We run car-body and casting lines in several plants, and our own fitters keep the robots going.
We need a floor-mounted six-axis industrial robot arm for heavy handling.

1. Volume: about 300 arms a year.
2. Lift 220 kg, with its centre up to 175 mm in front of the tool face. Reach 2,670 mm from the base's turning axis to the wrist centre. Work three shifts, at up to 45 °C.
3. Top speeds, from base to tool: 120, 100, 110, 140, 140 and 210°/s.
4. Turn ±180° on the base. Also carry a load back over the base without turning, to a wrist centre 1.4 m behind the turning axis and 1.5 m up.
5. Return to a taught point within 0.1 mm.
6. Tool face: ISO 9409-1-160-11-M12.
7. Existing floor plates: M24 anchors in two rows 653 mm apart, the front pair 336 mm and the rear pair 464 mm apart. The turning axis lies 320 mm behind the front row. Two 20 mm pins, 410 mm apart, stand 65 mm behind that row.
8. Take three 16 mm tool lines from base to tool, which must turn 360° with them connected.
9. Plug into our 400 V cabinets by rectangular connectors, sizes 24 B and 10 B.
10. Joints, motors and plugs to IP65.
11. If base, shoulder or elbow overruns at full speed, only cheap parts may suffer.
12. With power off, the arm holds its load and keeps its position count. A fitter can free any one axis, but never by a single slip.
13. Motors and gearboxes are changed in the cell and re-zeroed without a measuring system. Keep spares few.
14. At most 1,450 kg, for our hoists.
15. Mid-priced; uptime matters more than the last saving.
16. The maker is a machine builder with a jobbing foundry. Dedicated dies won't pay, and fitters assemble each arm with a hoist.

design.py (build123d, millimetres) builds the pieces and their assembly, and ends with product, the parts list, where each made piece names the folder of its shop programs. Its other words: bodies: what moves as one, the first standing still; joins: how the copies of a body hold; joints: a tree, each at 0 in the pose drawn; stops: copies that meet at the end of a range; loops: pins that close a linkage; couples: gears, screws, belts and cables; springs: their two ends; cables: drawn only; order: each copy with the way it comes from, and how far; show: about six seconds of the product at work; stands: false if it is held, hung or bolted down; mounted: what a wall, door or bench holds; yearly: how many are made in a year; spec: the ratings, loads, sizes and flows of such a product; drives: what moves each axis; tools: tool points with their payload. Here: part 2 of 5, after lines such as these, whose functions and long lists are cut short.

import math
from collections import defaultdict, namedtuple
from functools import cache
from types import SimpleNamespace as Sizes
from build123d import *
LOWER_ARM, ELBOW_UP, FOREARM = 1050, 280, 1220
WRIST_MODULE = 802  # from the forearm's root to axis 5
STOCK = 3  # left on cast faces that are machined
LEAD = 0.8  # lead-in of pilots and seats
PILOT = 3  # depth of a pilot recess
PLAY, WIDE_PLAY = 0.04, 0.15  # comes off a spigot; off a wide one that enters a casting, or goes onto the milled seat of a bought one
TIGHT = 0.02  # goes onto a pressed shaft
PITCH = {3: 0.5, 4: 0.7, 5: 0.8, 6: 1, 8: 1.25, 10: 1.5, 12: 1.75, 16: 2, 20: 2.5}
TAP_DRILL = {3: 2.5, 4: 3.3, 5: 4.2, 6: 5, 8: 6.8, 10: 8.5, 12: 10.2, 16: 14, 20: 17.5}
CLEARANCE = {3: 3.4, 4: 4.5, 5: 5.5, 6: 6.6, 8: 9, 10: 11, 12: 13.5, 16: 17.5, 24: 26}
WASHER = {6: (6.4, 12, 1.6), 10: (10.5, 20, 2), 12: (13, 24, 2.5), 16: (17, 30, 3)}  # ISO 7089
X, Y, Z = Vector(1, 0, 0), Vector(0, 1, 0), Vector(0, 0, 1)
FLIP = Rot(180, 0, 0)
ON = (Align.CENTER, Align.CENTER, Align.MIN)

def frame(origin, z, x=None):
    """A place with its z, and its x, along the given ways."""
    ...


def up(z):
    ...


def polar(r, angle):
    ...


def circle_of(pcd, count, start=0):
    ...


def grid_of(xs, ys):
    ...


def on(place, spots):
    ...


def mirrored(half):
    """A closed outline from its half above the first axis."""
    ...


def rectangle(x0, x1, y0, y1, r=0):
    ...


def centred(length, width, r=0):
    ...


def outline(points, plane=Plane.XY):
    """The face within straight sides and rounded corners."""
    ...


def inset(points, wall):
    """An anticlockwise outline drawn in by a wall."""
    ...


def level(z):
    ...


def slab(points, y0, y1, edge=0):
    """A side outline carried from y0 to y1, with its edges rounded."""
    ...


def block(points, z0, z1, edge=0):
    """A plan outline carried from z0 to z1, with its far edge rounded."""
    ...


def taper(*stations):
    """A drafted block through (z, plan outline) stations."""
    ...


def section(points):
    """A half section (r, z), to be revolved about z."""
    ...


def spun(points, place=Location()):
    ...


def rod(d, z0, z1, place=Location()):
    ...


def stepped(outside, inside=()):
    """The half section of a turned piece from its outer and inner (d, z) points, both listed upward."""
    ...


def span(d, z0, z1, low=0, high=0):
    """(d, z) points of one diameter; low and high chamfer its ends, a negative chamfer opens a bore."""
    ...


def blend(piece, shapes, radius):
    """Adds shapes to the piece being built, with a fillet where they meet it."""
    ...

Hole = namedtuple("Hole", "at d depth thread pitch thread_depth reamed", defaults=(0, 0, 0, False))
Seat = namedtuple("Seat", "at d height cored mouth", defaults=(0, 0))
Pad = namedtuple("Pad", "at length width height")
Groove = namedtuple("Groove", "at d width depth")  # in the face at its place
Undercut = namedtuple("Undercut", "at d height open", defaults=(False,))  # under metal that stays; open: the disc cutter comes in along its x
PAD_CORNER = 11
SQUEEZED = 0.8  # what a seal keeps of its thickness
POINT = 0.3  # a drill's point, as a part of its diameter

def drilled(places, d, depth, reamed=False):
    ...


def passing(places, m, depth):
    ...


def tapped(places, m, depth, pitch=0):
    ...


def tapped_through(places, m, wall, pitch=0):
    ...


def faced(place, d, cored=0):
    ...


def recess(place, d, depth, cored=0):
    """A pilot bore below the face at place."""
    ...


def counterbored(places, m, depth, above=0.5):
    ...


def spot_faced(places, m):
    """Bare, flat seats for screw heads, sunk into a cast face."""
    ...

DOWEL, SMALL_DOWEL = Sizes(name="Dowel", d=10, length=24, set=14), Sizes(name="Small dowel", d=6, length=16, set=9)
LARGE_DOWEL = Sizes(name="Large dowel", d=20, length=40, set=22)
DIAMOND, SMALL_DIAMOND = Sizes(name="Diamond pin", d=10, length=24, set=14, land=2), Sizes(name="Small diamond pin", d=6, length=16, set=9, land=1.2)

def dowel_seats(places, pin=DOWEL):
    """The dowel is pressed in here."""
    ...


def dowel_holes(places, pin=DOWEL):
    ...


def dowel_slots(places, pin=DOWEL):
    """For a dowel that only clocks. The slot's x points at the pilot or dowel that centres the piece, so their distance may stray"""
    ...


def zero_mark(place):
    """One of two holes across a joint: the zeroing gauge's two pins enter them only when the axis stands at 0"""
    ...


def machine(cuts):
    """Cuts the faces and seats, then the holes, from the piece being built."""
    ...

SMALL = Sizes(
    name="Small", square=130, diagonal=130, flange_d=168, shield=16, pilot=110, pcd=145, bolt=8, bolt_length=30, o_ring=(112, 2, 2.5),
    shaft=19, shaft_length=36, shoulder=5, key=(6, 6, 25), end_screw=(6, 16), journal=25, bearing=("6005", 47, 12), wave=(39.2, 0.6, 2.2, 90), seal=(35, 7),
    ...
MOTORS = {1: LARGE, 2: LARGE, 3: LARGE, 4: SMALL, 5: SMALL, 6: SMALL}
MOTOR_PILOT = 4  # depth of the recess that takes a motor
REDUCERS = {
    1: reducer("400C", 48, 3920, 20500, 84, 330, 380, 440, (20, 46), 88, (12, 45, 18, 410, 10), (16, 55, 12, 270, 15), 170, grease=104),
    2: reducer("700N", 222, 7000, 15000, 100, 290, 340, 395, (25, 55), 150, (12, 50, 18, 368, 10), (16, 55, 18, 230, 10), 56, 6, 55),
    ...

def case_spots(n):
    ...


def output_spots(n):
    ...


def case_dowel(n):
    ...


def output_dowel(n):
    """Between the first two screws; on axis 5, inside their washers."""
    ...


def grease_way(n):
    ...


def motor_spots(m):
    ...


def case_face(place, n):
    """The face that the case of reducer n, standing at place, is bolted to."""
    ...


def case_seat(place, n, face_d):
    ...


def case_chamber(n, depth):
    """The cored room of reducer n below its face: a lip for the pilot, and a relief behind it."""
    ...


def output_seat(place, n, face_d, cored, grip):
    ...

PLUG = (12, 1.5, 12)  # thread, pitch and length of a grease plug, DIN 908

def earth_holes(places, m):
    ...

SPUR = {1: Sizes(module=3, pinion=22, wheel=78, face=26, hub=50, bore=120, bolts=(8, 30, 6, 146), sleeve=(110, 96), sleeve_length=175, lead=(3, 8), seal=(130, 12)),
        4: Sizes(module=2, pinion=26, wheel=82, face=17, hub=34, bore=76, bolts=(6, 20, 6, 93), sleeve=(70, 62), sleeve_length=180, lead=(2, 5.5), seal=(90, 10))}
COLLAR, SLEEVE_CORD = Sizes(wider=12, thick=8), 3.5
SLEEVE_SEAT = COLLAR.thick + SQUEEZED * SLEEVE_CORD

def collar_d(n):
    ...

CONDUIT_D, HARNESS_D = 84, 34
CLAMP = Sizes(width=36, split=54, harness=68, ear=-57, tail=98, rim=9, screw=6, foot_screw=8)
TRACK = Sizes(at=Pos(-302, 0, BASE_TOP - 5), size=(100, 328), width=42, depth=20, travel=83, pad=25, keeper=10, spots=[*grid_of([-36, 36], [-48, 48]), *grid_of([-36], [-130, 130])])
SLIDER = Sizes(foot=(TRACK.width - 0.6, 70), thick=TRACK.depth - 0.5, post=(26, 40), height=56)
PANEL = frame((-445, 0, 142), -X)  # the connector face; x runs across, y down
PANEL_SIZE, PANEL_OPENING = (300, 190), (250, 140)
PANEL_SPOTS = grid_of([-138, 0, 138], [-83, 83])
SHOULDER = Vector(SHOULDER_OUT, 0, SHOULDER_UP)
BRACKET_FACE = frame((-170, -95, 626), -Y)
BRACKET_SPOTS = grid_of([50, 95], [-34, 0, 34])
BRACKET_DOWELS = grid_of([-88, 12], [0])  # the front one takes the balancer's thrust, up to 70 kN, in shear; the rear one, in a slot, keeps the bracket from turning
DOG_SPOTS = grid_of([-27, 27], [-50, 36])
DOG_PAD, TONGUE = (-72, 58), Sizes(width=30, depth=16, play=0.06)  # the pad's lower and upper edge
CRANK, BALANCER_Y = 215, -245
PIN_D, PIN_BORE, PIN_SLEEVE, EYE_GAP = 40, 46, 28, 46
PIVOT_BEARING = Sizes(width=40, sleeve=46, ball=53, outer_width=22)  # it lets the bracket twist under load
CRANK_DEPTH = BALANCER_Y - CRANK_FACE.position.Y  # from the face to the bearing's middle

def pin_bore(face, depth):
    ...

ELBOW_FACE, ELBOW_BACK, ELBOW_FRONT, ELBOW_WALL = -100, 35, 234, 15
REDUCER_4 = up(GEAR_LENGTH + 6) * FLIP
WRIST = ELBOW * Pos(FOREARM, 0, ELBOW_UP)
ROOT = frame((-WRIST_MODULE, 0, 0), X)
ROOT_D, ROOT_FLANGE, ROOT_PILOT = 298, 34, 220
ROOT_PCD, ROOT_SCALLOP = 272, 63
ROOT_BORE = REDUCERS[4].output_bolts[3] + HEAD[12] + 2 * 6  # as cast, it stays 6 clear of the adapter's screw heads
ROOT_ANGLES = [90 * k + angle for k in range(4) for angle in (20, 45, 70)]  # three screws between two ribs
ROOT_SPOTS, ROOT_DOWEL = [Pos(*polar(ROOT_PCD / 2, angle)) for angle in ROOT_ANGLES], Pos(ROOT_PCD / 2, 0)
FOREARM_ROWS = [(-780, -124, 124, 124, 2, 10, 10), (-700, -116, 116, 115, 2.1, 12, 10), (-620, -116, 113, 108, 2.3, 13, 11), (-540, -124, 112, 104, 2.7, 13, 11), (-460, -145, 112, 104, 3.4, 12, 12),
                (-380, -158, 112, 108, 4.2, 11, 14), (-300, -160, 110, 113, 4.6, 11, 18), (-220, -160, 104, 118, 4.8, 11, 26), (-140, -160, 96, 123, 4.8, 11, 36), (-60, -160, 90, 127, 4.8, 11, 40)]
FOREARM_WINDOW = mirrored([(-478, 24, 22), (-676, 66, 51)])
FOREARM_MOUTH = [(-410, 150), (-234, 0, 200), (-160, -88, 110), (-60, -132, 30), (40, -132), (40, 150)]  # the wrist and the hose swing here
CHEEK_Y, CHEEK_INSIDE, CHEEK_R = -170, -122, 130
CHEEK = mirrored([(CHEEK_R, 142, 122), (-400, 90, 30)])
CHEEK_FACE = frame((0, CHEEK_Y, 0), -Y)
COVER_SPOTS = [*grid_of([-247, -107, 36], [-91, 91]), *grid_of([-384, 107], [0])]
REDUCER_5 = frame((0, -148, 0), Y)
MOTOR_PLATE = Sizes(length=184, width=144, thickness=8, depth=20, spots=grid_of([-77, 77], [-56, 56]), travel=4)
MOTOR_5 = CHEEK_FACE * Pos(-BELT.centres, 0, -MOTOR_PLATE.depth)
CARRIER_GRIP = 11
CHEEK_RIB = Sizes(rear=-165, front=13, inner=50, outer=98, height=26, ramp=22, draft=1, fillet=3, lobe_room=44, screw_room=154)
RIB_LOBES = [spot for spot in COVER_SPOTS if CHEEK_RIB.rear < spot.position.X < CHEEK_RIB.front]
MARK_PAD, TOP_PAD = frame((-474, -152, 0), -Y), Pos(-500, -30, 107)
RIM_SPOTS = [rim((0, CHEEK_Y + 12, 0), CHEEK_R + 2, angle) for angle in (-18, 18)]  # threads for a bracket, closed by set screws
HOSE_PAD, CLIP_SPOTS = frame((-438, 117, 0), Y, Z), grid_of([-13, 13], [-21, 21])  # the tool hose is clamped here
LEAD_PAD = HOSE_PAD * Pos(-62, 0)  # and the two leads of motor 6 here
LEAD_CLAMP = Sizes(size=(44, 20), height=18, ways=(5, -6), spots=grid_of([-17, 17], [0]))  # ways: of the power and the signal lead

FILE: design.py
def cheek_cuts():
    """The cover's joint face, milled round the ribs, and the ribs' flanks toward the belt, the screws and the lobes."""
    def field(x0, x1, y0, y1, height=STOCK + 1):
        return Pad(CHEEK_FACE * Pos((x0 + x1) / 2, (y0 + y1) / 2), x1 - x0, y1 - y0, height)
    r, edge = CHEEK_RIB, CHEEK_R + 10
    return [field(-410, r.rear, -edge, edge), field(r.front, edge, -edge, edge), *[field(r.rear - PAD_CORNER, r.front + PAD_CORNER, *band) for band in ((-edge, -r.outer), (r.outer, edge))],
            field(r.rear - PAD_CORNER, PAD_CORNER - r.inner, -r.inner, r.inner, r.height + 1), Seat(CHEEK_FACE, r.screw_room, r.height + 1, 50),
            *[Seat(spot, r.lobe_room, r.height + 1) for spot in on(CHEEK_FACE, RIB_LOBES)]]


FOREARM_CUTS = [
    *faced(ROOT * FLIP, ROOT_D + 10, ROOT_BORE), *recess(ROOT * FLIP, ROOT_PILOT, PILOT + 2, ROOT_BORE), *passing(on(ROOT * FLIP, ROOT_SPOTS), 10, ROOT_FLANGE), *dowel_holes([ROOT * FLIP * ROOT_DOWEL]),
    *[Undercut(ROOT * FLIP * Rot(0, 0, angle) * Pos((ROOT_PCD - WASHER[10][1] - 1 + ROOT_SCALLOP) / 2, 0, -ROOT_FLANGE - 6), ROOT_SCALLOP, 6, True) for angle in ROOT_ANGLES],  # seats of the washers
    *cheek_cuts(), *tapped(on(CHEEK_FACE, COVER_SPOTS), 8, 20),
    Pad(MOTOR_5, MOTOR_PLATE.length + 2 * MOTOR_PLATE.travel, MOTOR_PLATE.width + 1, MOTOR_PLATE.depth + 0.5), *tapped_through(on(MOTOR_5, MOTOR_PLATE.spots), 6, 14),
    *output_seat(REDUCER_5, 5, REDUCERS[5].flange + 5, 50, 22), *[Seat(spot * up(-CARRIER_GRIP) * FLIP, WASHER[10][1] + 1, 22.5 - CARRIER_GRIP) for spot in on(REDUCER_5, output_spots(5))],
    *tapped([*on(HOSE_PAD, CLIP_SPOTS), *on(LEAD_PAD, LEAD_CLAMP.spots)], 4, 9), *tapped(RIM_SPOTS, 5, 10), zero_mark(frame((0, -158, 129), Z))]


def forearm_loft(rows, inside=False):
    def ring(x, near, far, half, n, wall, roof):
        spots = [[math.copysign(abs(v) ** (2 / n), v) for v in polar(1, 15 * k - 90)] for k in range(24)]
        points = [Vector(x, (near + far) / 2 + ((far - near) / 2 - wall * inside) * u, (half - roof * inside) * v) for u, v in spots]
        return Wire([Edge.make_spline(points, periodic=True)])
    return Solid.make_loft([ring(*row) for row in rows])


def cheek_rib(way):
    r = CHEEK_RIB

    def plan(ramp, draft):
        return rectangle(r.rear + ramp, r.front - ramp, *sorted([way * (r.inner - STOCK + draft), way * (r.outer - r.fillet - 1 - draft)]), 8)
    return CHEEK_FACE * taper((0, plan(0, 0)), (r.height, plan(r.ramp, r.draft)))


@cache
def cast_forearm():
    rib = [(-772, 100), (-772, 146), (-752, 146, 10), (-672, 108), (-672, 100)]
    with BuildPart() as forearm:
        add(forearm_loft(FOREARM_ROWS) - block(FOREARM_MOUTH, -150, 150))
        blend(forearm, spun([(0, -STOCK), (ROOT_D / 2, -STOCK), (ROOT_D / 2, ROOT_FLANGE + 1.5, 3), (0, ROOT_FLANGE + 1.5)], ROOT), 3)
        add([Rot(90 * k, 0, 0) * slab(rib, -15, 15) for k in range(4)])
        add(slab(CHEEK, CHEEK_Y - STOCK, CHEEK_INSIDE))
        blend(forearm, [cheek_rib(way) for way in (-1, 1)], CHEEK_RIB.fillet)
        blend(forearm, MARK_PAD * taper((-30, rectangle(-24, 24, -24, 24, 6)), (0, rectangle(-18, 18, -19, 19, 4))), 10)
        add(TOP_PAD * taper((-10, centred(36, 66, 8)), (0, centred(28, 58, 5))))
        add(HOSE_PAD * taper((-14, centred(46, 62, 8)), (0, centred(40, 56, 6))))
        add(LEAD_PAD * taper((-34, centred(50, 34, 8)), (0, centred(48, 26, 6))))
        add(forearm_loft(FOREARM_ROWS[:-1], True) - slab(rectangle(-470, 0, -150, 150), -200, -136) - slab(rectangle(-790, -764, -150, 150), -150, 150), mode=Mode.SUBTRACT)
        add([rod(ROOT_BORE, -10, 60, ROOT), slab(FOREARM_WINDOW, -170, -70), slab(FOREARM_WINDOW, 70, 170)], mode=Mode.SUBTRACT)
        add(MOTOR_5 * block(rectangle(-68, 68, -67, 67, 14), -30, 40), mode=Mode.SUBTRACT)
        add([rod(REDUCERS[5].flange + 7, PILOT + STOCK, 60, REDUCER_5), rod(50, -40, 20, REDUCER_5)], mode=Mode.SUBTRACT)
    return forearm.part


def make_forearm():
    with BuildPart() as forearm:
        add(cast_forearm())
        machine(FOREARM_CUTS)
    return forearm.part


GASKET, RIB_GAP = 1.5, 2
COVER = CHEEK_FACE * up(SQUEEZED * GASKET)  # the cover is drawn on its joint face
COVER_HEIGHT, COVER_WALL, COVER_GRIP = 35, 6, 18
COVER_SINK = COVER_HEIGHT - COVER_GRIP + 1
COVER_LOBES = [spot * Rot(0, 0, math.copysign(90, spot.position.Y) if spot.position.Y else 180 * (spot.position.X < 0)) for spot in COVER_SPOTS]  # x points outward
COVER_BOSS = Pos(40, 0, COVER_HEIGHT + 2)
COVER_PAD = on(COVER_BOSS, grid_of([-13, 13], [-28, 0, 28]))  # threads for a bracket, closed by set screws
COVER_CUTS = [Pad(Pos(-135, 0) * FLIP, 550, 280, STOCK + 1), *passing(on(FLIP, COVER_SPOTS), 8, COVER_GRIP),
              *[Pad(spot * Pos(10, 0, COVER_GRIP), 42, 22, COVER_SINK) for spot in COVER_LOBES if spot.position.X < -200],  # the rear three are open to the side
              *[Seat(spot * up(COVER_GRIP), 22, COVER_SINK) for spot in COVER_LOBES if spot.position.X > -200],
              *tapped_through(COVER_PAD, 5, COVER_WALL + 3)]


@cache
def cast_cover():
    with BuildPart() as cover:
        add(taper((-STOCK, CHEEK), (14, inset(CHEEK, 1)), (COVER_HEIGHT, inset(CHEEK, 12))))
        fillet(cover.faces().sort_by(Axis.Z)[-1].edges(), 9)
        add(taper((COVER_HEIGHT - 2, rectangle(-296, -4, -33, 33, 10)), (COVER_HEIGHT + 1, rectangle(-302, 2, -39, 39, 16))), mode=Mode.SUBTRACT)  # name panel
        add(COVER_BOSS * taper((-3, centred(46, 78, 6)), (0, centred(42, 74, 4))))
        room = taper((-STOCK - 1, inset(CHEEK, 10)), (14, inset(CHEEK, 11)), (COVER_HEIGHT - COVER_WALL - 1, inset(CHEEK, 18)))
        lobe = taper((-10, rectangle(-16, 60, -17, 17, 15)), (40, rectangle(-18, 62, -19, 19, 17)))
        add(room - [spot * lobe for spot in COVER_LOBES], mode=Mode.SUBTRACT)
    return cover.part


def make_cover():
    with BuildPart() as cover:
        add(cast_cover())
        machine(COVER_CUTS)
    return cover.part


# ---------------------------------------------------------------- wrist body, about axis 5
WRIST_D, NOSE_SPIGOT, WRIST_ROOM = 200, 186, 67
NOSE = frame((136, 0, 0), X)  # the face of motor 6
NOSE_LENGTH = 59
REDUCER_6 = up(NOSE_LENGTH + REDUCERS[6].faces[1]) * FLIP  # on the nose
NOSE_LONG = [spot for k, spot in enumerate(case_spots(6)) if k % 3 != 1]  # these screws hold the nose too
WRIST_HUB = REDUCERS[5].flange / 2
# On the open side, an angle holds a clamp on axis 5: there the leads of motor 6 only twist when the wrist bends
ANGLE = Sizes(foot=50, height=65, wall=5, width=44, clamp=53, spots=grid_of([30], [-12, 12]))
ANGLE_FOOT = frame((LEAD_CLAMP.height / 2, 96, 0), Y)
WRIST_CUTS = [*case_seat(REDUCER_5, 5, 2 * WRIST_HUB + 11), *faced(NOSE * up(PILOT), WRIST_D + 8, 152), *recess(NOSE * up(PILOT), NOSE_SPIGOT, PILOT, 152), *tapped(on(NOSE, NOSE_LONG), 8, 17),
              *dowel_seats([NOSE * case_dowel(6)], SMALL_DOWEL), zero_mark(frame((0, -96, WRIST_HUB), Z)),
              Pad(ANGLE_FOOT * Pos(ANGLE.foot / 2, 0), ANGLE.foot + 6, 76, STOCK + 2), *tapped_through(on(ANGLE_FOOT, ANGLE.spots), 5, 10)]


@cache
def cast_wrist_body():
    seat = case_face(REDUCER_5, 5)
    with BuildPart() as body:
        add(spun([(0, -190), (WRIST_D / 2 - 3, -190, 16), (WRIST_D / 2, PILOT + STOCK), (0, PILOT + STOCK)], NOSE))
        blend(body, spun([(0, STOCK), (WRIST_HUB, STOCK), (WRIST_HUB, -42, 8), (0, -42)], seat), 10)
        add(spun(case_chamber(5, 32), seat), mode=Mode.SUBTRACT)
        add(rod(152, -8, 10, NOSE), mode=Mode.SUBTRACT)
        add(NOSE * block(centred(2 * WRIST_ROOM, 2 * WRIST_ROOM, 18), -260, 10), mode=Mode.SUBTRACT)  # motor 6 lies here
        add(NOSE * (spun([(0, -174), (87, -174, 8), (89, -28, 8), (0, -28)]) & block(rectangle(-52, 100, -100, 100), -200, 0)), mode=Mode.SUBTRACT)  # cored out round it
    return body.part


def make_wrist_body():
    with BuildPart() as body:
        add(cast_wrist_body())
        machine(WRIST_CUTS)
    return body.part


# ---------------------------------------------------------------- outlet ring, on the tool flange
FLANGE_D, FLANGE_THICK = 160, 20
TOOL_FLANGE = WRIST * NOSE * REDUCER_6 * FLIP
OUTLET = TOOL_FLANGE * up(FLANGE_THICK)
OUTLET_LENGTH, OUTLET_FLOOR, OUTLET_D, TOOL_FACE_D = 117, 16, 178, 206
OUTLET_SPOTS, OUTLET_DOWELS = circle_of(72, 6, 30), circle_of(124, 2, 30)
OUTLET_SLOT = frame(OUTLET_DOWELS[1].position, -Z, OUTLET_DOWELS[0].position)
TOOL_SPOTS = on(up(OUTLET_LENGTH), circle_of(160, 12, 90))  # ISO 9409-1-160-11-M12
TOOL_SPIGOT, TOOL_BORE, TOOL_PIN = (200, 8), 100, 12  # h8, H7 and H7 of that standard
OUTLET_EYE, KEEL = Pos(0, -146, OUTLET_LENGTH - 10), 106
HOSE_END, HOSE_END_SPOTS = frame((0, -62, 65), Y), grid_of([-12, 12], [0])  # the hose crosses the ring, and is made fast over the keel
HOSE_END_SCREWS = on(HOSE_END * up(-HOSE_END.position.Y - KEEL) * FLIP, HOSE_END_SPOTS)
OUTLET_CUTS = [*faced(up(-PILOT) * FLIP, OUTLET_D + 10, 36), *recess(up(-PILOT) * FLIP, FLANGE_D, PILOT, 36), *passing(on(FLIP, OUTLET_SPOTS), 12, OUTLET_FLOOR),
               *dowel_holes([OUTLET_DOWELS[0] * FLIP]), *dowel_slots([OUTLET_SLOT]), *faced(up(OUTLET_LENGTH), TOOL_FACE_D + 8, 94), *recess(up(OUTLET_LENGTH), TOOL_BORE, 19, 94),
               Groove(up(OUTLET_LENGTH), TOOL_SPIGOT[0] - PLAY + 20, 20, TOOL_SPIGOT[1]), *faced(up(OUTLET_FLOOR), TOOL_BORE - 1, 36),
               *drilled(TOOL_SPOTS[:1], TOOL_PIN, 25, True), *tapped_through(TOOL_SPOTS[1:], 12, 23), *recess(OUTLET_EYE, 34, 29, 26),
               *passing(HOSE_END_SCREWS, 6, KEEL + HOSE_END.position.Y), zero_mark(frame((0, OUTLET_D / 2, 10), Y))]


@cache
def cast_outlet_ring():
    r, neck, end = OUTLET_D / 2, OUTLET_LENGTH - 18, OUTLET_LENGTH + STOCK
    window = Solid.revolve(section(rectangle(r - 24, r + 10, 30, neck - 5)), 150, Axis.Z)
    with BuildPart() as ring:
        add(spun([(18, -PILOT - STOCK), (r, -PILOT - STOCK), (r, neck, 4), (TOOL_FACE_D / 2, neck, 3), (TOOL_FACE_D / 2, end), (47, end), (47, neck), (r - 18, neck, 3),
                  (r - 18, OUTLET_FLOOR + 2, 5), (18, OUTLET_FLOOR + 2)]))
        blend(ring, block(rectangle(-24, 24, -KEEL, -76, 6), 22, neck + 4, 0), 4)  # keel
        add(block(rectangle(-22, 22, -76, HOSE_END.position.Y, 3), 40, neck + 2))
        add(block(rectangle(-40, 40, -118, -91, 8), neck - 16, OUTLET_LENGTH - 9))
        add(OUTLET_EYE * block([(-27, -38, 24), (27, -38, 24), (27, 40), (-27, 40)], -28, 0))  # guides a line to the tool
        add(rod(26, -40, 2, OUTLET_EYE), mode=Mode.SUBTRACT)
        add(Rot(0, 0, 15) * window.fillet(14, [edge for edge in window.edges().filter_by(GeomType.LINE) if abs(edge.tangent_at().Z) < 0.1]), mode=Mode.SUBTRACT)  # the hose comes in here
    return ring.part


def make_outlet_ring():
    with BuildPart() as ring:
        add(cast_outlet_ring())
        machine(OUTLET_CUTS)
    return ring.part


# ---------------------------------------------------------------- balancer: z runs from the rear pivot to the crank pin, x downward
# A fast stroke to full lean with the unit at 50 C reaches 310 bar and 61 kN. The piston would bottom 14 degrees beyond the range; the buffer is solid at 12
TOP_PRESSURE = 360  # bar in such a stroke that runs on into the buffer
PIVOT = Vector(-198, BALANCER_Y, 626)
CRANK_AT = SHOULDER + Vector(CRANK, BALANCER_Y, 0)
BALANCER_LENGTH = (CRANK_AT - PIVOT).length
BALANCER = frame(PIVOT, CRANK_AT - PIVOT, Y.cross(CRANK_AT - PIVOT))
EYE_D, EYE_WIDTH, EYE_BORE = 92, 36, 62
EYE_SEAT = EYE_BORE - 2 * TIGHT  # P7; the bearing is pressed onto a shoulder, and a circlip keeps it there
CIRCLIP = Sizes(groove=65, slot=2.15, thick=2, wide=5.5, gap=8)  # DIN 472
BARREL_D, BARREL_BORE, BARREL_END, BARREL_DEPTH, HEAD_BACK, ROD_D = 90, 64, 344, 266, 300, 50
# With the rod free, the 600 bar proof loads the gland's eight screws with 242 kN. Their preload, 380 kN, keeps the face shut behind the O-ring; they break at 565.
GLAND_SPOTS, GLAND_SCREW, GLAND_D = circle_of(88, 8, 22.5), (10, 55), 106
HEAD_HALF = GLAND_D / 2
PORT_OUT, PORT_AT, BONDED, PORT_THREAD = 91, HEAD_BACK + 21, 1.5, 12  # each port has a machined face and a bonded seal
ACCUMULATOR = Pos(PORT_OUT, 0, HEAD_BACK + STOCK) * FLIP
GAUGE = frame((PORT_OUT, STOCK - HEAD_HALF, PORT_AT), -Y)
FILL_PORT = frame((PORT_OUT + 37, 0, PORT_AT), X)


def eye_cuts():
    near, far = frame((0, -EYE_WIDTH / 2, 0), -Y), frame((0, EYE_WIDTH / 2, 0), Y)
    return [*faced(near, EYE_D + 6, EYE_BORE - 6), *faced(far, EYE_D + 6, EYE_BORE - 6), *recess(near, EYE_SEAT, (EYE_WIDTH + PIVOT_BEARING.outer_width) / 2, EYE_BORE - 6),
            Undercut(near * up((PIVOT_BEARING.outer_width - EYE_WIDTH) / 2), CIRCLIP.groove, CIRCLIP.slot)]


def cast_eye(neck_d, neck_start):
    """A flat eye about y, with a neck that runs along z into a round shank."""
    half, wide, thick = EYE_WIDTH / 2 + STOCK, neck_d / 2 - 6, EYE_WIDTH / 2 - 1
    return [spun([(0, -half), (EYE_D / 2 - 1, -half), (EYE_D / 2, 0), (EYE_D / 2 - 1, half), (0, half)], frame((0, 0, 0), Y)),
            block(mirrored([(wide, 0), (wide - 1, thick, 5), (1 - wide, thick, 5), (-wide, 0)]), 20, neck_start + 10)]


BARREL_CUTS = [*eye_cuts(), Pad(Pos(39, 0, BARREL_END), 204, 2 * HEAD_HALF + 22, STOCK + 1), *recess(up(BARREL_END), BARREL_BORE + 7.6, 2.4),
               *drilled([up(BARREL_END)], BARREL_BORE, BARREL_DEPTH, True), *tapped(on(up(BARREL_END), GLAND_SPOTS), GLAND_SCREW[0], 22),
               Pad(frame((PORT_OUT - 20, 0, HEAD_BACK + STOCK - 15), X), 136, 30, 61), *faced(GAUGE, 26), *faced(FILL_PORT, 26),
               *tapped([ACCUMULATOR], 18, PORT_THREAD + 2.5, 1.5), *tapped([GAUGE, FILL_PORT], 12, PORT_THREAD + 2.5, 1.5), *drilled([FILL_PORT], 8, FILL_PORT.position.X - BARREL_BORE / 2 + 2), *drilled([GAUGE], 8, HEAD_HALF - 1)]


@cache
def cast_barrel():
    with BuildPart() as barrel:
        add(cast_eye(BARREL_D, 56))
        add(spun([(0, 54), (BARREL_D / 2, 58, 8), (BARREL_D / 2, HEAD_BACK + 5), (0, HEAD_BACK + 5)]))
        blend(barrel, block(rectangle(-HEAD_HALF - 1, PORT_OUT + 40, -HEAD_HALF, HEAD_HALF, 22), HEAD_BACK, BARREL_END + STOCK), 4)
        add(rod(EYE_BORE - 6, -30, 30, frame((0, 0, 0), Y)), mode=Mode.SUBTRACT)
    return barrel.part


def make_balancer_barrel():
    with BuildPart() as barrel:
        add(cast_barrel())
        machine(BARREL_CUTS)
    return barrel.part


ROD_NECK, ROD_SOCKET, ROD_SPIGOT, ROD_NECK_D = 96, 32, 36, 58  # drawn with its neck up
ROD_EYE_CUTS = [*eye_cuts(), *faced(up(ROD_NECK), ROD_NECK_D + 8), *recess(up(ROD_NECK), ROD_SPIGOT, ROD_SOCKET)]


@cache
def cast_rod_eye():
    with BuildPart() as eye:
        add(cast_eye(ROD_NECK_D, 54))
        add(spun([(0, 52), (ROD_NECK_D / 2, 55, 5), (ROD_NECK_D / 2, ROD_NECK + STOCK), (0, ROD_NECK + STOCK)]))
        add(rod(EYE_BORE - 6, -30, 30, frame((0, 0, 0), Y)), mode=Mode.SUBTRACT)
    return eye.part


def make_rod_eye():
    with BuildPart() as eye:
        add(cast_rod_eye())
        machine(ROD_EYE_CUTS)
    return eye.part


BRACKET_PIVOT = Pos(PIVOT.X - BRACKET_FACE.position.X, 0)
BRACKET_FOOT, BRACKET_HEIGHT, BRACKET_GAP = 28, 217, BRACKET_FACE.position.Y - BALANCER_Y
PIVOT_DEPTH = BRACKET_HEIGHT - BRACKET_GAP
PIVOT_FACE = BRACKET_PIVOT * up(BRACKET_HEIGHT)
PIVOT_SPOTS = circle_of(64, 6)

BRACKET_CUTS = [Pad(FLIP, 266, 130, STOCK + 1), *passing(on(FLIP, BRACKET_SPOTS), 16, BRACKET_FOOT),
                *dowel_slots([BRACKET_DOWELS[0] * FLIP], LARGE_DOWEL), *dowel_holes([BRACKET_DOWELS[1] * FLIP], LARGE_DOWEL),
                *faced(PIVOT_FACE, 92), *spot_faced(on(up(BRACKET_FOOT), BRACKET_SPOTS), 16), *pin_bore(PIVOT_FACE, PIVOT_DEPTH), *tapped(on(PIVOT_FACE, PIVOT_SPOTS), 6, 14)]


@cache
def cast_bracket():
    ear = [(-122, -52, 14), (24, -52, 51), (24, 52, 51), (-122, 52, 14)]
    with BuildPart() as bracket:
        add(block(rectangle(-122, 120, -54, 54, 14), -STOCK, BRACKET_FOOT + STOCK, 4))
        blend(bracket, block(ear, 10, BRACKET_HEIGHT - 2, 6), 10)
        add(rod(86, -10, STOCK, PIVOT_FACE))
        add(slab(rectangle(-90, 60, BRACKET_GAP - EYE_GAP / 2, BRACKET_GAP + EYE_GAP / 2, 4), -70, 70), mode=Mode.SUBTRACT)
        add([slab(rectangle(-100, -8, 45, 78, 10), s * 12, s * 70) for s in (-1, 1)], mode=Mode.SUBTRACT)  # pockets above and below a web
    return bracket.part


def make_balancer_bracket():
    with BuildPart() as bracket:
        add(cast_bracket())
        machine(BRACKET_CUTS)
    return bracket.part


# ---------------------------------------------------------------- turned pieces
# outside, inside: (d, z) points listed upward; cuts: holes and seats; ground: (d, z0, z1) of the diameters that are ground; grooves: those of the grooves in the bore.
Turned = namedtuple("Turned", "outside inside cuts ground grooves", defaults=((), (), (), ()))


def turn(shape):
    """Revolves a turned shape in the piece being built."""
    revolve(section(stepped(shape.outside, shape.inside)), Axis.Z)
    for groove in shape.grooves:
        add(rod(*groove), mode=Mode.SUBTRACT)


def sunk(places, m, depth, thick):
    """Counterbored holes through a plate whose top is at the places."""
    return [*counterbored(places, m, depth), *passing(places, m, thick)]


# ---------------------------------------------------------------- motors inside
SPIGOT, LID, LID_SPIGOT, MOTOR_SPIGOT, GLUE = 5, 8, 3, 3.5, 0.05
SHRINK, STATOR_PIN = 0.1, (6, 12)  # the housing is heated and shrunk onto the stator; a set screw in its back iron takes the torque when all is hot
BOARD, ENCODER_D, ENCODER_POST, MAGNET = 1.6, 50, (3, 8, 6), (8, 3)  # a post's thread, height and stud
# The magnet is poled across its diameter. A brass carrier keeps it 7 from the steel shaft, and 1.6 from the sensor's die, which gets about 45 mT of the 35 to 70 that it needs.
MAGNET_GAP, CARRIER = 2.4, Sizes(d=12, length=15, bore=8, spigot=5)  # the gap is to the board
LATCH_R = 7.5  # the turn counter's two latches lie on this circle, a quarter turn apart
ENCODER_SPOTS = circle_of(40, 3, 90)
KEYWAY = {6: (3.5, 2.8), 8: (4, 3.3), 10: (5, 3.3)}  # DIN 6885: depth in the shaft and in the hub
TIE_ANGLE, LEAD_ANGLE = 25, 65
SIGNAL_SOCKET = Sizes(thread=16, d=21, height=20)
SOCKET_PITCH = 1.5


def stack(m):
    """Heights in a motor, from the front bearing back to the lid."""
    front = -m.shield - SPIGOT
    core = front - m.windings - 2.5
    wall = core - m.stack - m.windings - 3.5
    brake = wall - m.bearing[2] - m.wave[2] - 3
    board = round(brake - m.brake.length - 8)
    return Sizes(front=front, core=core, back=core - m.stack, wall=wall, brake=brake, tail=board + BOARD + MAGNET_GAP, board=board, rear=board - ENCODER_POST[1] - LID_SPIGOT)


def key_places(m):
    """The floors of the output's and the brake's keyway: x along the shaft, z outward."""
    out = frame((m.shaft / 2 - KEYWAY[m.key[0]][0], 0, (m.shoulder + m.shaft_length) / 2), X, Z)
    return out, frame((m.brake.bore / 2 - KEYWAY[m.brake.key[0]][0], 0, stack(m).brake - 1 - m.brake.hub_length / 2), X, Z)


def socket_places(m):
    """On the lid, which is drawn with its outer face up."""
    return [Pos(*polar(m.socket_r, -LEAD_ANGLE + turn_by), LID) for turn_by in (0, 180)]


def earth_place(m):
    """Under the lid; the terminal points toward the power socket."""
    return Rot(0, 0, 80 - LEAD_ANGLE) * frame((m.socket_r + 2, 0, -LID_SPIGOT), -Z, -Y)


def stator_pin(m):
    return frame((0, -m.square / 2, stack(m).core - m.stack / 2), -Y)


def tie_spots(m):
    return circle_of(m.tie_pcd, 4, TIE_ANGLE)


def lid_spots(m):
    return circle_of(m.lid_pcd, 4, -TIE_ANGLE)


def brake_spots(m):
    return circle_of(m.brake.pcd, 3)


def shield_shape(m):
    (_, bearing, width), (seal, seal_width), front = m.bearing, m.seal, stack(m).front
    lip = MOTOR_SPIGOT - seal_width - 0.3
    outside = [*span(m.stator - SHRINK - PLAY, front, -m.shield, low=LEAD), *span(m.flange_d, -m.shield, 0, 0.5, 0.5), *span(m.pilot - PLAY, 0, MOTOR_SPIGOT, high=LEAD)]
    inside = [*span(bearing, front, front + width, low=-LEAD), *span(bearing - 7, front + width, front + width + 1.2), *span(seal - 6, front + width + 1.2, lip),
              *span(seal, lip, MOTOR_SPIGOT, high=-LEAD)]
    bore, cord, groove = m.o_ring
    return Turned(outside, inside, [*passing(motor_spots(m), m.bolt, m.shield), *sunk(tie_spots(m), m.tie[0], m.tie[0] + 0.5, m.shield),
                                    Groove(Location(), bore + cord, groove, SQUEEZED * cord)])


def make_motor_shield(m):
    with BuildPart() as shield:
        turn(shield_shape(m))
        Box(m.square, m.square, 4 * m.shield, mode=Mode.INTERSECT)
        machine(shield_shape(m).cuts)
    return shield.part


def housing_shape(m):
    s, (_, bearing, width) = stack(m), m.bearing
    floor = s.wall - width - m.wave[2]
    inside = [*span(m.chamber, s.rear, s.brake, low=-LEAD), *span(bearing - 7, s.brake, floor), *span(bearing, floor, s.wall, high=-LEAD),
              *span(m.stator - 5, s.wall, s.back), *span(m.stator - SHRINK, s.back, -m.shield, high=-LEAD)]
    cuts = [*tapped(on(up(-m.shield), tie_spots(m)), m.tie[0], m.tie[1] - m.shield + m.tie[0] + 3),
            *tapped(on(up(s.rear) * FLIP, lid_spots(m)), m.lid_screw[0], m.lid_screw[1] - LID + 2),
            *tapped(on(up(s.brake) * FLIP, brake_spots(m)), m.brake.screw[0], m.brake.screw[1] - m.brake.length + 2),
            *tapped_through([stator_pin(m)], STATOR_PIN[0], (m.square - m.stator) / 2)]
    return Turned(span(m.flange_d, s.rear, -m.shield), inside, cuts)


def octagon(m):
    flat, corner = m.square / 2, m.diagonal / math.sqrt(2) - m.square / 2
    return mirrored([(flat, 0), (flat - 1, corner, 8), (corner, flat, 8), (-corner, flat, 8), (1 - flat, corner, 8), (-flat, 0)])  # drafted from the parting


def housing_core(m):
    """The room in the cast housing, with the groove for the stator's leads."""
    s, bore = stack(m), m.bearing[1] - 7 - 2 * STOCK
    room = [*span(m.chamber - 2 * STOCK, s.rear - 30, s.brake - STOCK), *span(bore, s.brake - STOCK, s.wall + STOCK), *span(m.stator - 5 - 2 * STOCK, s.wall + STOCK, 30 - m.shield)]
    groove = block(rectangle(m.chamber / 2 - 12, m.chamber / 2 + 7, -7, 7, 5), s.rear - 30, s.back - 2)
    return spun(stepped(room)) + Rot(0, 0, LEAD_ANGLE) * groove


def cast_motor_housing(m):
    with BuildPart() as housing:
        extrude(outline(octagon(m), level(stack(m).rear - STOCK)), -m.shield - stack(m).rear + 2 * STOCK, dir=Z)
        add(housing_core(m), mode=Mode.SUBTRACT)
    return housing.part


def make_motor_housing(m):
    shape = housing_shape(m)
    with BuildPart() as housing:
        add(cast_motor_housing(m))
        revolve(section(stepped([(d + 20, z) for d, z in shape.outside], shape.inside)), Axis.Z, mode=Mode.INTERSECT)
        machine(shape.cuts)
    return housing.part


def lid_shape(m):
    outside = [*span(m.chamber - WIDE_PLAY, -LID_SPIGOT, 0, low=LEAD), *span(m.square - 2, 0, LID, 0.3, 1)]
    sockets = [hole for place, socket in zip(socket_places(m), (m.socket, SIGNAL_SOCKET)) for hole in tapped_through([place], socket.thread, LID + LID_SPIGOT, SOCKET_PITCH)]
    return Turned(outside, (), [*passing(on(up(LID), lid_spots(m)), m.lid_screw[0], LID), *sockets,
                                *tapped(on(up(-LID_SPIGOT) * FLIP, ENCODER_SPOTS), ENCODER_POST[0], 7), *earth_holes([earth_place(m)], 4)])


def make_motor_lid(m):
    with BuildPart() as lid:
        turn(lid_shape(m))
        machine(lid_shape(m).cuts)
    return lid.part


def shaft_shape(m):
    s, journal, end = stack(m), m.journal + TIGHT / 2, m.shaft_length - 0.5
    hub, brake_seat, rotor_seat = s.brake - 1, m.brake.bore - PLAY / 2, m.rotor_bore - GLUE
    neck, drive_seat = hub - m.brake.hub_length - 2, m.shaft - PLAY / 2
    carrier = s.tail + CARRIER.length
    outside = [*span(CARRIER.bore - GLUE, carrier - CARRIER.spigot, carrier, low=0.5), *span(CARRIER.d + 2, carrier, neck, low=0.3),
               *span(brake_seat, neck, hub, low=0.5), *span(journal, hub, s.wall, low=0.3),
               *span(m.journal + 6, s.wall, s.back - 2), *span(rotor_seat, s.back - 2, s.core, low=LEAD), *span(m.rotor_bore + 6, s.core, s.front - 3, 0.3, 0.3),
               *span(m.journal + 6, s.front - 3, s.front), *span(journal, s.front, m.shoulder, high=0.3), *span(drive_seat, m.shoulder, end, high=LEAD)]
    cuts = tapped([up(end)], m.end_screw[0], m.end_screw[1])
    return Turned(outside, (), cuts, [(journal, hub, s.wall), (journal, s.front, m.shoulder), (brake_seat, neck, hub), (drive_seat, m.shoulder, end)])


def make_motor_shaft(m):
    with BuildPart() as shaft:
        turn(shaft_shape(m))
        for place, (width, height, length) in zip(key_places(m), (m.key, m.brake.key)):
            with BuildSketch(Plane(place)):
                SlotOverall(length, width)
            extrude(amount=height, mode=Mode.SUBTRACT)
        machine(shaft_shape(m).cuts)
    return shaft.part


CARRIER_SHAPE = Turned(span(CARRIER.d, 0, CARRIER.length, 0.3, 0.3), (),
                       [Seat(up(MAGNET[1]) * FLIP, MAGNET[0] + 2 * GLUE, MAGNET[1] + 0.5), Seat(up(CARRIER.length - CARRIER.spigot - 0.5), CARRIER.bore, CARRIER.spigot + 1)])


def make_magnet_carrier():
    with BuildPart() as carrier:
        turn(CARRIER_SHAPE)
        machine(CARRIER_SHAPE.cuts)
    return carrier.part


def make_encoder_board():
    with BuildPart() as board:
        Cylinder(ENCODER_D / 2, BOARD, align=ON)
        with Locations(*ENCODER_SPOTS):
            Cylinder(1.6, BOARD, align=ON, mode=Mode.SUBTRACT)
    return board.part


def make_end_washer(m):
    with BuildPart() as washer:
        with BuildSketch():
            Circle(m.washer[0] / 2)
            Circle(CLEARANCE[m.end_screw[0]] / 2, mode=Mode.SUBTRACT)
        extrude(amount=m.washer[1])
    return washer.part


# ---------------------------------------------------------------- spur stages and cable sleeves
BACKLASH, PRESSURE_ANGLE = {1: 0.06, 4: 0.12}, 20  # by axis, off the teeth of each gear; axis 1 has the longest reach


def teeth_outline(module, teeth, backlash):
    """Involute teeth, one of them on x."""
    pitch = module * teeth / 2
    base, tip, root = pitch * math.cos(math.radians(PRESSURE_ANGLE)), pitch + module, pitch - 1.25 * module

    def involute(r):
        angle = math.acos(min(base / r, 1))
        return math.degrees(math.tan(angle) - angle)

    def flank(r, k, way):
        return Vector(polar(r, 360 * k / teeth + way * (90 / teeth - math.degrees(backlash / 2 / pitch) + involute(pitch) - involute(r))))

    radii, edges = [max(base, root) + (tip - max(base, root)) * f for f in (0, 0.1, 0.3, 0.6, 1)], []
    for k in range(teeth):
        edges += [Edge.make_spline([flank(r, k, way) for r in radii]) for way in (-1, 1)]
        edges += [Edge.make_line(flank(root, k, way), flank(base, k, way)) for way in (-1, 1) if base > root]
        edges.append(Edge.make_three_point_arc(flank(tip, k, -1), polar(tip, 360 * k / teeth), flank(tip, k, 1)))
        edges.append(Edge.make_three_point_arc(flank(root, k, 1), polar(root, 360 * (k + 0.5) / teeth), flank(root, k + 1, -1)))
    return Face(Wire(edges))


def keyway(bore, key, z0, z1):
    return block(rectangle(0, bore / 2 + KEYWAY[key[0]][1], -key[0] / 2 - 0.01, key[0] / 2 + 0.01), z0, z1)


def pinion_shape(n):
    """Drawn in its place on the motor."""
    g, m = SPUR[n], MOTORS[n]
    teeth_from = m.shaft_length - g.face
    outside = [*span(g.hub, m.shoulder, teeth_from, low=0.5), *span(g.module * (g.pinion + 2), teeth_from, m.shaft_length, 1, 1)]
    return Turned(outside, span(m.shaft, m.shoulder, m.shaft_length, -0.4, -0.5), (), [(m.shaft, m.shoulder, m.shaft_length)])


def make_pinion(n):
    g, m = SPUR[n], MOTORS[n]
    with BuildPart() as pinion:
        extrude(teeth_outline(g.module, g.pinion, BACKLASH[n]), m.shaft_length, dir=Z)
        revolve(section(stepped(pinion_shape(n).outside, pinion_shape(n).inside)), Axis.Z, mode=Mode.INTERSECT)
        add(keyway(m.shaft, m.key, 0, m.shaft_length), mode=Mode.SUBTRACT)
    return pinion.part


def gear_spots(n):
    return circle_of(SPUR[n].bolts[3], SPUR[n].bolts[2])


def gear_shape(n):
    g, pilot = SPUR[n], REDUCERS[n].bore
    inside = [*span(pilot, 0, PILOT, low=-LEAD), *span(g.bore, PILOT, g.face, high=-0.5)]
    return Turned(span(g.module * (g.wheel + 2), 0, g.face, 1, 1), inside, sunk(on(up(g.face), gear_spots(n)), g.bolts[0], g.bolts[0] + 1, g.face), [(pilot, 0, PILOT)])


def make_centre_gear(n):
    g = SPUR[n]
    with BuildPart() as gear:
        extrude(teeth_outline(g.module, g.wheel, BACKLASH[n]), g.face, dir=Z)
        revolve(section(stepped(gear_shape(n).outside, gear_shape(n).inside)), Axis.Z, mode=Mode.INTERSECT)
        machine(gear_shape(n).cuts)
    return gear.part


def sleeve_shape(n):
    """It stands on its collar; a lip seal runs on its head, which has a 20 degree lead-in to DIN 3760."""
    (d, bore), length, (narrower, lead) = SPUR[n].sleeve, SPUR[n].sleeve_length, SPUR[n].lead
    return Turned([*span(collar_d(n) - WIDE_PLAY, 0, COLLAR.thick, LEAD, 0.3), *span(d, COLLAR.thick, length - lead), (d - 2 * narrower, length)], span(bore, 0, length, -1, -1), (), [(d, COLLAR.thick, length)])


def make_cable_sleeve(n):
    with BuildPart() as sleeve:
        turn(sleeve_shape(n))
    return sleeve.part


# ---------------------------------------------------------------- forearm adapter, wrist nose, tool flange
ADAPTER = REDUCER_4 * FLIP  # drawn on the output of reducer 4
ADAPTER_FACE = FOREARM - WRIST_MODULE - ELBOW_FRONT - ADAPTER.position.Z
ADAPTER_TOP = ADAPTER_FACE + PILOT + 1
ADAPTER_PLUG = up(ADAPTER_TOP) * grease_way(4)  # lets the old grease out; it is reached through the forearm's window
ADAPTER_SHAPE = Turned(
    [*span(ROOT_D, -PILOT, ADAPTER_FACE, 1, 1), *span(ROOT_PILOT - WIDE_PLAY, ADAPTER_FACE, ADAPTER_TOP, high=LEAD)],
    [*span(REDUCERS[4].output, -PILOT, 0, low=-LEAD), *span(collar_d(4), 0, SLEEVE_SEAT, low=-LEAD), *span(SPUR[4].sleeve[1], SLEEVE_SEAT, ADAPTER_TOP, high=-2)],
    [*passing(on(up(ADAPTER_TOP), output_spots(4)), 12, ADAPTER_TOP), *tapped_through(on(up(ADAPTER_FACE), ROOT_SPOTS), 10, ADAPTER_FACE + PILOT),
     *dowel_seats([FLIP * output_dowel(4)], DIAMOND), *dowel_seats([up(ADAPTER_FACE) * ROOT_DOWEL]), *tapped_through([ADAPTER_PLUG], PLUG[0], ADAPTER_TOP, PLUG[1]), zero_mark(frame((0, ROOT_D / 2, 9), Y))])


def make_forearm_adapter():
    with BuildPart() as adapter:
        turn(ADAPTER_SHAPE)
        machine(ADAPTER_SHAPE.cuts)
    return adapter.part


NOSE_SHORT = [spot for k, spot in enumerate(case_spots(6)) if k % 3 == 1]
NOSE_FLOOR = NOSE_LENGTH + REDUCERS[6].faces[1] - REDUCERS[6].length - 0.5
NOSE_FLATS = [Rot(0, 0, angle) * frame((96, 0, 31), X) for angle in (180, 30)]  # for brackets: on the near side, and under the hose
FLAT_SPOTS = grid_of([-13, 0, 13], [-10, 10])
NOSE_SHAPE = Turned(
    [*span(NOSE_SPIGOT - WIDE_PLAY, 0, PILOT + 0.3, low=LEAD), *span(WRIST_D, PILOT + 0.3, NOSE_LENGTH, 1, 2)],
    [*span(SMALL.pilot, 0, MOTOR_PILOT, low=-LEAD), *span(58, MOTOR_PILOT, NOSE_FLOOR), *span(REDUCERS[6].case, NOSE_FLOOR, NOSE_LENGTH, high=-LEAD)],
    [*tapped(on(FLIP, motor_spots(SMALL)), SMALL.bolt, 16), *passing(on(up(NOSE_LENGTH), NOSE_LONG), 8, NOSE_LENGTH), *tapped(on(up(NOSE_LENGTH), NOSE_SHORT), 8, 21),
     *[cut for place, width, spots in zip(NOSE_FLATS, (38, 60), (FLAT_SPOTS, CLIP_SPOTS)) for cut in (Pad(place, 80, width, 5), *tapped(on(place, spots), 4, 8))],
     *dowel_holes([FLIP * case_dowel(6)], SMALL_DOWEL), *dowel_slots([up(NOSE_LENGTH) * case_dowel(6)], SMALL_DOWEL), zero_mark(frame((0, WRIST_D / 2, 44), Y))])


def make_wrist_nose():
    with BuildPart() as nose:
        turn(NOSE_SHAPE)
        machine(NOSE_SHAPE.cuts)
    return nose.part


FLANGE_SINK = 11
FLANGE_SHAPE = Turned(
    span(FLANGE_D - WIDE_PLAY, -PILOT, FLANGE_THICK, 1, LEAD), [*span(REDUCERS[6].output, -PILOT, 0, low=-LEAD), *span(36, 0, FLANGE_THICK, high=-1)],
    [*sunk(on(up(FLANGE_THICK), output_spots(6)), 10, FLANGE_SINK, FLANGE_THICK), *tapped_through(on(up(FLANGE_THICK), OUTLET_SPOTS), 12, FLANGE_THICK),
     *dowel_seats(on(up(FLANGE_THICK), OUTLET_DOWELS)), *dowel_seats([FLIP * output_dowel(6)], SMALL_DIAMOND)])


def make_tool_flange():
    with BuildPart() as flange:
        turn(FLANGE_SHAPE)
        machine(FLANGE_SHAPE.cuts)
    return flange.part


# ---------------------------------------------------------------- the balancer's turned pieces inside
# From the gas outward: pressure seal, oil chamber, second seal, guide bush, wiper. The rod carries the oil's film under both seals; 40 ml more wet the piston.
GLAND_SPIGOT, GLAND_FLANGE, GLAND_LENGTH, GLAND_NOSE = 8, 36, 76, 70
ROD_SEAL, SEAL_GROOVE, SEALS_AT, OIL_CHAMBER, ROD_BUSH, WIPER = (60, 7), 8, (2, 28), (14, 24), (55, 30), (58, 5)
BUSH_AT = GLAND_LENGTH - WIPER[1] - ROD_BUSH[1]
OIL_PORT = frame((0, -GLAND_D / 2, sum(OIL_CHAMBER) / 2), -Y)
GLAND_SHAPE = Turned(
    [*span(BARREL_BORE - PLAY, -GLAND_SPIGOT, 0, low=1.5), *span(GLAND_D, 0, GLAND_FLANGE, 0.5, 0.5), *span(GLAND_NOSE, GLAND_FLANGE, GLAND_LENGTH, high=1)],
    [*span(ROD_D + 0.2, -GLAND_SPIGOT, BUSH_AT, low=-LEAD), *span(ROD_BUSH[0], BUSH_AT, GLAND_LENGTH - WIPER[1]), *span(WIPER[0], GLAND_LENGTH - WIPER[1], GLAND_LENGTH, high=-LEAD)],
    [*passing(on(up(GLAND_FLANGE), GLAND_SPOTS), GLAND_SCREW[0], GLAND_FLANGE), Hole(OIL_PORT, TAP_DRILL[6], 25, 6, PITCH[6], 14)], (),
    [*[(ROD_SEAL[0], z, z + SEAL_GROOVE) for z in SEALS_AT], (ROD_SEAL[0], *OIL_CHAMBER)])

# The piston's neck keeps the gas port open. With the rod free its land rests on the gland, and the screw holds the rod: 118 kN at the proof pressure, of the 190 that break it.
PISTON_AT, PISTON_LENGTH, PISTON_LAND, PISTON_SINK, ROD_TIP, ROD_TIP_LENGTH, PISTON_SCREW = BARREL_END - 40, 24, 14, 10, 30, 4, (16, 35)
PISTON_SHAPE = Turned(
    [*span(BARREL_BORE - 0.08, 0, PISTON_LAND, 1, 0.5), *span(ROD_D - 2, PISTON_LAND, PISTON_LENGTH, high=0.5)],
    [*span(WASHER[16][1] + 1, 0, PISTON_SINK, low=-0.5), *span(CLEARANCE[16], PISTON_SINK, PISTON_LENGTH - ROD_TIP_LENGTH), *span(ROD_TIP, PISTON_LENGTH - ROD_TIP_LENGTH, PISTON_LENGTH, high=-0.5)],
    drilled(on(FLIP, circle_of(55, 6)), 4, PISTON_LAND + 1))  # the gas passes, so that it acts on the rod alone

ROD_AT = PISTON_AT + PISTON_LENGTH - ROD_TIP_LENGTH
ROD_LENGTH = round(BALANCER_LENGTH - ROD_NECK + ROD_SOCKET - ROD_AT, 1)
ROD_SHOULDER, ROD_LEAD = ROD_LENGTH - ROD_SOCKET - 0.5, (2, 5.5)  # the seals go on over 20 degrees
ROD_SHAPE = Turned(
    [*span(ROD_TIP - PLAY, 0, ROD_TIP_LENGTH + 0.3, low=0.5), *span(ROD_D, ROD_TIP_LENGTH + 0.3, ROD_SHOULDER - ROD_LEAD[1], low=2), (ROD_D - 2 * ROD_LEAD[0], ROD_SHOULDER),
     *span(ROD_SPIGOT + 3 * TIGHT, ROD_SHOULDER, ROD_LENGTH, high=1)],
    (), tapped([FLIP], PISTON_SCREW[0], 26))

PIN_HEAD, PIN_LIFT, CRANK_SINK = 8, 0.5, 20  # the head stays clear of the cheek


def pin_shape(depth, head_d, head, cuts):
    """depth: from the cheek's face to the bearing's middle. cuts: a function of the pin's end."""
    shoulder = PIVOT_BEARING.width / 2 - depth - PIN_LIFT
    end = shoulder - PIVOT_BEARING.width - PIN_SLEEVE + 2
    rounds = [(PIN_D - TIGHT, end, shoulder), (PIN_BORE - TIGHT, shoulder, 0)]
    return Turned([*span(*rounds[0], low=1.5), *span(*rounds[1], low=0.5), *span(head_d, 0, head, 0.3, 1.5)], (), cuts(end), rounds)


CRANK_PIN_SHAPE = pin_shape(CRANK_DEPTH, 72, PIN_HEAD, lambda end: [*sunk([up(PIN_HEAD)], 10, CRANK_SINK, 80), *passing([up(end) * FLIP], 10, 75)])
PIVOT_PIN_SHAPE = pin_shape(PIVOT_DEPTH, 84, PIN_HEAD + 4, lambda end: sunk(on(up(PIN_HEAD + 4), PIVOT_SPOTS), 6, 6.5, PIN_HEAD + 4))
PIN_SLEEVE_CONE = POINT * (PIN_BORE - PIN_D - 1)  # it sits in the drill's cone
PIN_SLEEVE_SHAPE = Turned([(PIN_D + 1, -PIN_SLEEVE - PIN_SLEEVE_CONE), *span(PIN_BORE - TIGHT, -PIN_SLEEVE, 0, high=0.3)], span(PIN_D + TIGHT, -PIN_SLEEVE - PIN_SLEEVE_CONE, 0, high=-0.5))


def make_turned(shape):
    with BuildPart() as piece:
        turn(shape)
        machine(shape.cuts)
    return piece.part


def make_balancer_gland():
    return make_turned(GLAND_SHAPE)


def make_balancer_piston():
    return make_turned(PISTON_SHAPE)


def make_balancer_rod():
    return make_turned(ROD_SHAPE)


def make_crank_pin():
    return make_turned(CRANK_PIN_SHAPE)


def make_pivot_pin():
    return make_turned(PIVOT_PIN_SHAPE)


def make_pin_sleeve():
    return make_turned(PIN_SLEEVE_SHAPE)


# ---------------------------------------------------------------- milled pieces
# The dog meets the slider at the rear of the base, or a stop on its fingers.
DOG = Sizes(outline=rectangle(-55, 55, -113, 67, 6), thick=35, sink=13, grooves=(-44, 0, 44), groove=(10, 4))
TONGUE_OUTLINE, TONGUE_HEIGHT = rectangle(*[s * (TONGUE.width - TONGUE.play) / 2 for s in (-1, 1)], *DOG_PAD, 3), TONGUE.depth - 0.5
DOG_CUTS = sunk(on(up(DOG.thick), DOG_SPOTS), 12, DOG.sink, DOG.thick)


def make_stop_dog():
    with BuildPart() as dog:
        extrude(outline(DOG.outline), DOG.thick, dir=Z)
        extrude(outline(TONGUE_OUTLINE), TONGUE_HEIGHT, dir=-Z)
        chamfer(dog.faces().sort_by(Axis.Z)[0].edges(), LEAD)
        with Locations(*[(x, 0, DOG.thick) for x in DOG.grooves]):
            Box(DOG.groove[0], 300, 2 * DOG.groove[1], mode=Mode.SUBTRACT)
        machine(DOG_CUTS)
    return dog.part


SLIDER_FOOT, SLIDER_POST = centred(*SLIDER.foot, 3), centred(*SLIDER.post, 3)


def make_stop_slider():
    with BuildPart() as slider:
        extrude(outline(SLIDER_FOOT), SLIDER.thick, dir=Z)
        extrude(outline(SLIDER_POST), SLIDER.height, dir=Z)
    return slider.part


# The angle is drawn as it lies in the wrist: its corner on z, and its foot along x.
ANGLE_SOLE, ANGLE_CLAMP = frame((0, 0, 0), Y), frame((0, ANGLE.clamp, 0), -X, Z)
ANGLE_CUTS = [*passing([ANGLE_SOLE * spot * FLIP for spot in ANGLE.spots], 5, ANGLE.wall), *tapped_through(on(ANGLE_CLAMP, LEAD_CLAMP.spots), 4, ANGLE.wall)]


def make_lead_angle():
    a = ANGLE
    with BuildPart() as angle:
        extrude(outline([(0, 0), (a.foot, 0), (a.foot, a.wall), (a.wall, a.wall), (a.wall, a.height), (0, a.height)], level(-a.width / 2)), a.width, dir=Z)
        machine(ANGLE_CUTS)
    return angle.part


# The halves of a clamp are drawn lying on their side: y = 0 is the split, and the cap lies above it.
CLAMP_HALF = Pos(0, CLAMP.width / 2, CLAMP.split) * Rot(90, 0, 0)
CLAMP_EAR, CLAMP_FILLET, CLAMP_SINK, CLAMP_BITE = 12, 7, 26, 0.4


def on_split(x, y, way):
    return frame((x, y, CLAMP.width / 2), Y * way)


SADDLE_CUTS = [*tapped_through([on_split(CLAMP.ear, 0, 1)], CLAMP.screw, CLAMP_EAR + 6), *passing([on_split(CLAMP.tail, 0, 1)], CLAMP.screw, CLAMP.split),
               *counterbored([on_split(CLAMP.harness, 0, 1)], CLAMP.foot_screw, CLAMP_SINK + 6), *passing([on_split(CLAMP.harness, -CLAMP_SINK, 1)], CLAMP.foot_screw, CLAMP.split - CLAMP_SINK)]
CAP_CUTS = [cut for x in (CLAMP.ear, CLAMP.tail) for cut in (*counterbored([on_split(x, CLAMP_EAR, 1)], CLAMP.screw, 0.5, 20), *passing([on_split(x, CLAMP_EAR, 1)], CLAMP.screw, CLAMP_EAR))]


def clamp_face(way):
    """The side of the cap (1) or of the saddle (-1)."""
    ring, small_ring = CONDUIT_D / 2 + CLAMP.rim if way > 0 else CLAMP.split, HARNESS_D / 2 + CLAMP.rim
    with BuildSketch() as face:
        Circle(ring)
        add(outline(rectangle(CLAMP.ear - 9, CLAMP.tail + 9, -CLAMP_EAR, CLAMP_EAR)))
        add(outline(rectangle(0, CLAMP.harness, 0, 22) if way > 0 else rectangle(0, CLAMP.tail + 9, -CLAMP.split, 0)))
        with Locations((CLAMP.harness, 0)):
            Circle(small_ring)
        add(outline(rectangle(-100, 150, *sorted((0, 100 * way)))), mode=Mode.INTERSECT)
        fillet([v for v in face.vertices() if CLAMP_EAR - 1 < abs(v.Y) < small_ring and CLAMP.ear < v.X < CLAMP.tail], CLAMP_FILLET)
        Circle(CONDUIT_D / 2 - CLAMP_BITE, mode=Mode.SUBTRACT)
        with Locations((CLAMP.harness, 0)):
            Circle(HARNESS_D / 2 - CLAMP_BITE, mode=Mode.SUBTRACT)
    return face.sketch


def make_clamp_half(way):
    with BuildPart() as half:
        extrude(clamp_face(way), CLAMP.width, dir=Z)
        machine(CAP_CUTS if way > 0 else SADDLE_CUTS)
    return half.part


# ---------------------------------------------------------------- laser-cut pieces and the brake board
PLATE, PANEL_GASKET = 6, 2
PLATE_PLACE = PANEL * up(SQUEEZED * PANEL_GASKET)


def inlet(name, size, at, length, opening, screws, pins):
    """A rectangular socket. pins: diameter, the middle of the field, and the pitch and count along and across."""
    return Sizes(name=name, size=size, at=at, flange=(length, 43), opening=(opening, 35), spots=grid_of([-screws / 2, screws / 2], [-16, 16]), height=29, pins=pins)


INLETS = [inlet("Harness socket", "24 B", Pos(-52, 42), 140, 112, 130, [(4, -22, 14.7, 9, 3, 3), (2.5, 11, 6, 8, 3, 3), (1.6, 33, 5, 6, 4, 4)]),
          inlet("Harness signal socket", "10 B", Pos(74, 42), 93, 65, 83, [(1.6, 0, 6, 4.4, 7, 6)])]
BATTERY = Sizes(at=Pos(35, -46), size=(64, 34, 32), ears=88, spots=grid_of([-38, 38], [0]), way=6)  # keeps the encoders counting
# A brake opens only while one hand holds the key against its spring, and the other presses that brake's button, which lies sunk in a guard collar.
BUTTONS, BUTTON_D, BUTTON_GUARD, SWITCH_DEPTH = grid_of(range(-50, 101, 30), [-8]), 16, (22, 10), 28
KEY_SWITCH, KEY_SWITCH_D, KEY_PITCH, KEY_HOLE = Pos(-30, -44), 19, 7.8, 2.15
TOOL_GLANDS, TOOL_GLAND_D, TOOL_LINE_D = [Pos(x, y) for x, y in ((-104, -48), (-66, -48), (-92, -8))], 25, 16
BRAKE_BOARD, BOARD_POST = Sizes(length=150, width=56, at=Pos(35, -36)), (4, 40, 6)
BRAKE_BOARD_SPOTS, CHANNELS, WIRE_PITCH = grid_of([-44, 44], [-22, 12]), range(-55, 56, 22), 4.6
BUTTON_PADS, BRAKE_HEADERS, SUPPLY_HEADER = grid_of(CHANNELS, [-23]), grid_of([x + WIRE_PITCH / 2 for x in CHANNELS], [11]), Pos(-68, -3) * Rot(0, 0, 90)
KEY_PADS = grid_of([SUPPLY_HEADER.position.X], [-15, -15 - KEY_PITCH])
PLATE_CUTS = [*[hole for each in (*INLETS, BATTERY) for hole in tapped_through(on(up(PLATE) * each.at, each.spots), 4, PLATE)], *drilled([up(PLATE) * BATTERY.at], BATTERY.way, PLATE + 1),
              *tapped_through(on(up(PLATE) * BRAKE_BOARD.at, BRAKE_BOARD_SPOTS), BOARD_POST[0], PLATE),
              *tapped_through(on(up(PLATE), BUTTONS), BUTTON_D, PLATE, 1), *tapped_through([up(PLATE) * KEY_SWITCH], KEY_SWITCH_D, PLATE, 1),
              *tapped_through(on(up(PLATE), TOOL_GLANDS), TOOL_GLAND_D, PLATE, 1.5)]


PLATE_OPENINGS, GASKET_OPENINGS = [(each.at, each.opening) for each in INLETS], [(Pos(), PANEL_OPENING)]


def panel_face(openings):
    with BuildSketch() as face:
        RectangleRounded(*PANEL_SIZE, 14)
        for place, opening in openings:
            with Locations(place):
                RectangleRounded(*opening, 3, mode=Mode.SUBTRACT)
        with Locations(*PANEL_SPOTS):
            Circle(CLEARANCE[6] / 2, mode=Mode.SUBTRACT)
    return face.sketch


def make_connector_plate():
    with BuildPart() as plate:
        extrude(panel_face(PLATE_OPENINGS), PLATE)
        machine(PLATE_CUTS)
    return plate.part


def make_connector_gasket():
    with BuildPart() as gasket:
        extrude(panel_face(GASKET_OPENINGS), PANEL_GASKET)
    return gasket.part


def keeper_face():
    with BuildSketch() as face:
        RectangleRounded(*TRACK.size, 12)
        RectangleRounded(SLIDER.post[0] + 2, 2 * TRACK.travel + SLIDER.post[1] + TRACK.pad, 3, mode=Mode.SUBTRACT)
        with Locations(*TRACK.spots):
            Circle(CLEARANCE[10] / 2, mode=Mode.SUBTRACT)
    return face.sketch


def make_track_plate():
    with BuildPart() as plate:
        extrude(keeper_face(), TRACK.keeper)
    return plate.part


def make_brake_board():
    with BuildPart() as board:
        Box(BRAKE_BOARD.length, BRAKE_BOARD.width, BOARD, align=ON)
        with Locations(*[Pos(spot.position.X, -spot.position.Y) for spot in BRAKE_BOARD_SPOTS]):
            Cylinder(2.15, BOARD, align=ON, mode=Mode.SUBTRACT)
        with Locations(*KEY_PADS):
            Cylinder(KEY_HOLE / 2, BOARD, align=ON, mode=Mode.SUBTRACT)
    return board.part


def cover_gasket_face():
    with BuildSketch() as face:
        add(outline(CHEEK))
        r = CHEEK_RIB
        add(outline(rectangle(r.rear - RIB_GAP, r.front + RIB_GAP, -r.outer - RIB_GAP, r.outer + RIB_GAP, RIB_GAP)), mode=Mode.SUBTRACT)  # room for the cheek's ribs
        with Locations(*RIB_LOBES):
            Circle(r.lobe_room / 2 - RIB_GAP)
        add(outline(rectangle(-364, 86, -76, 76, 30)), mode=Mode.SUBTRACT)
        with Locations(*COVER_SPOTS):
            Circle(CLEARANCE[8] / 2, mode=Mode.SUBTRACT)
    return face.sketch


def make_cover_gasket():
    with BuildPart() as gasket:
        extrude(cover_gasket_face(), GASKET, dir=Z)
    return gasket.part

MOTOR_PLATE_CUTS = tapped_through(on(up(MOTOR_PLATE.thickness), motor_spots(SMALL)), SMALL.bolt, MOTOR_PLATE.thickness)
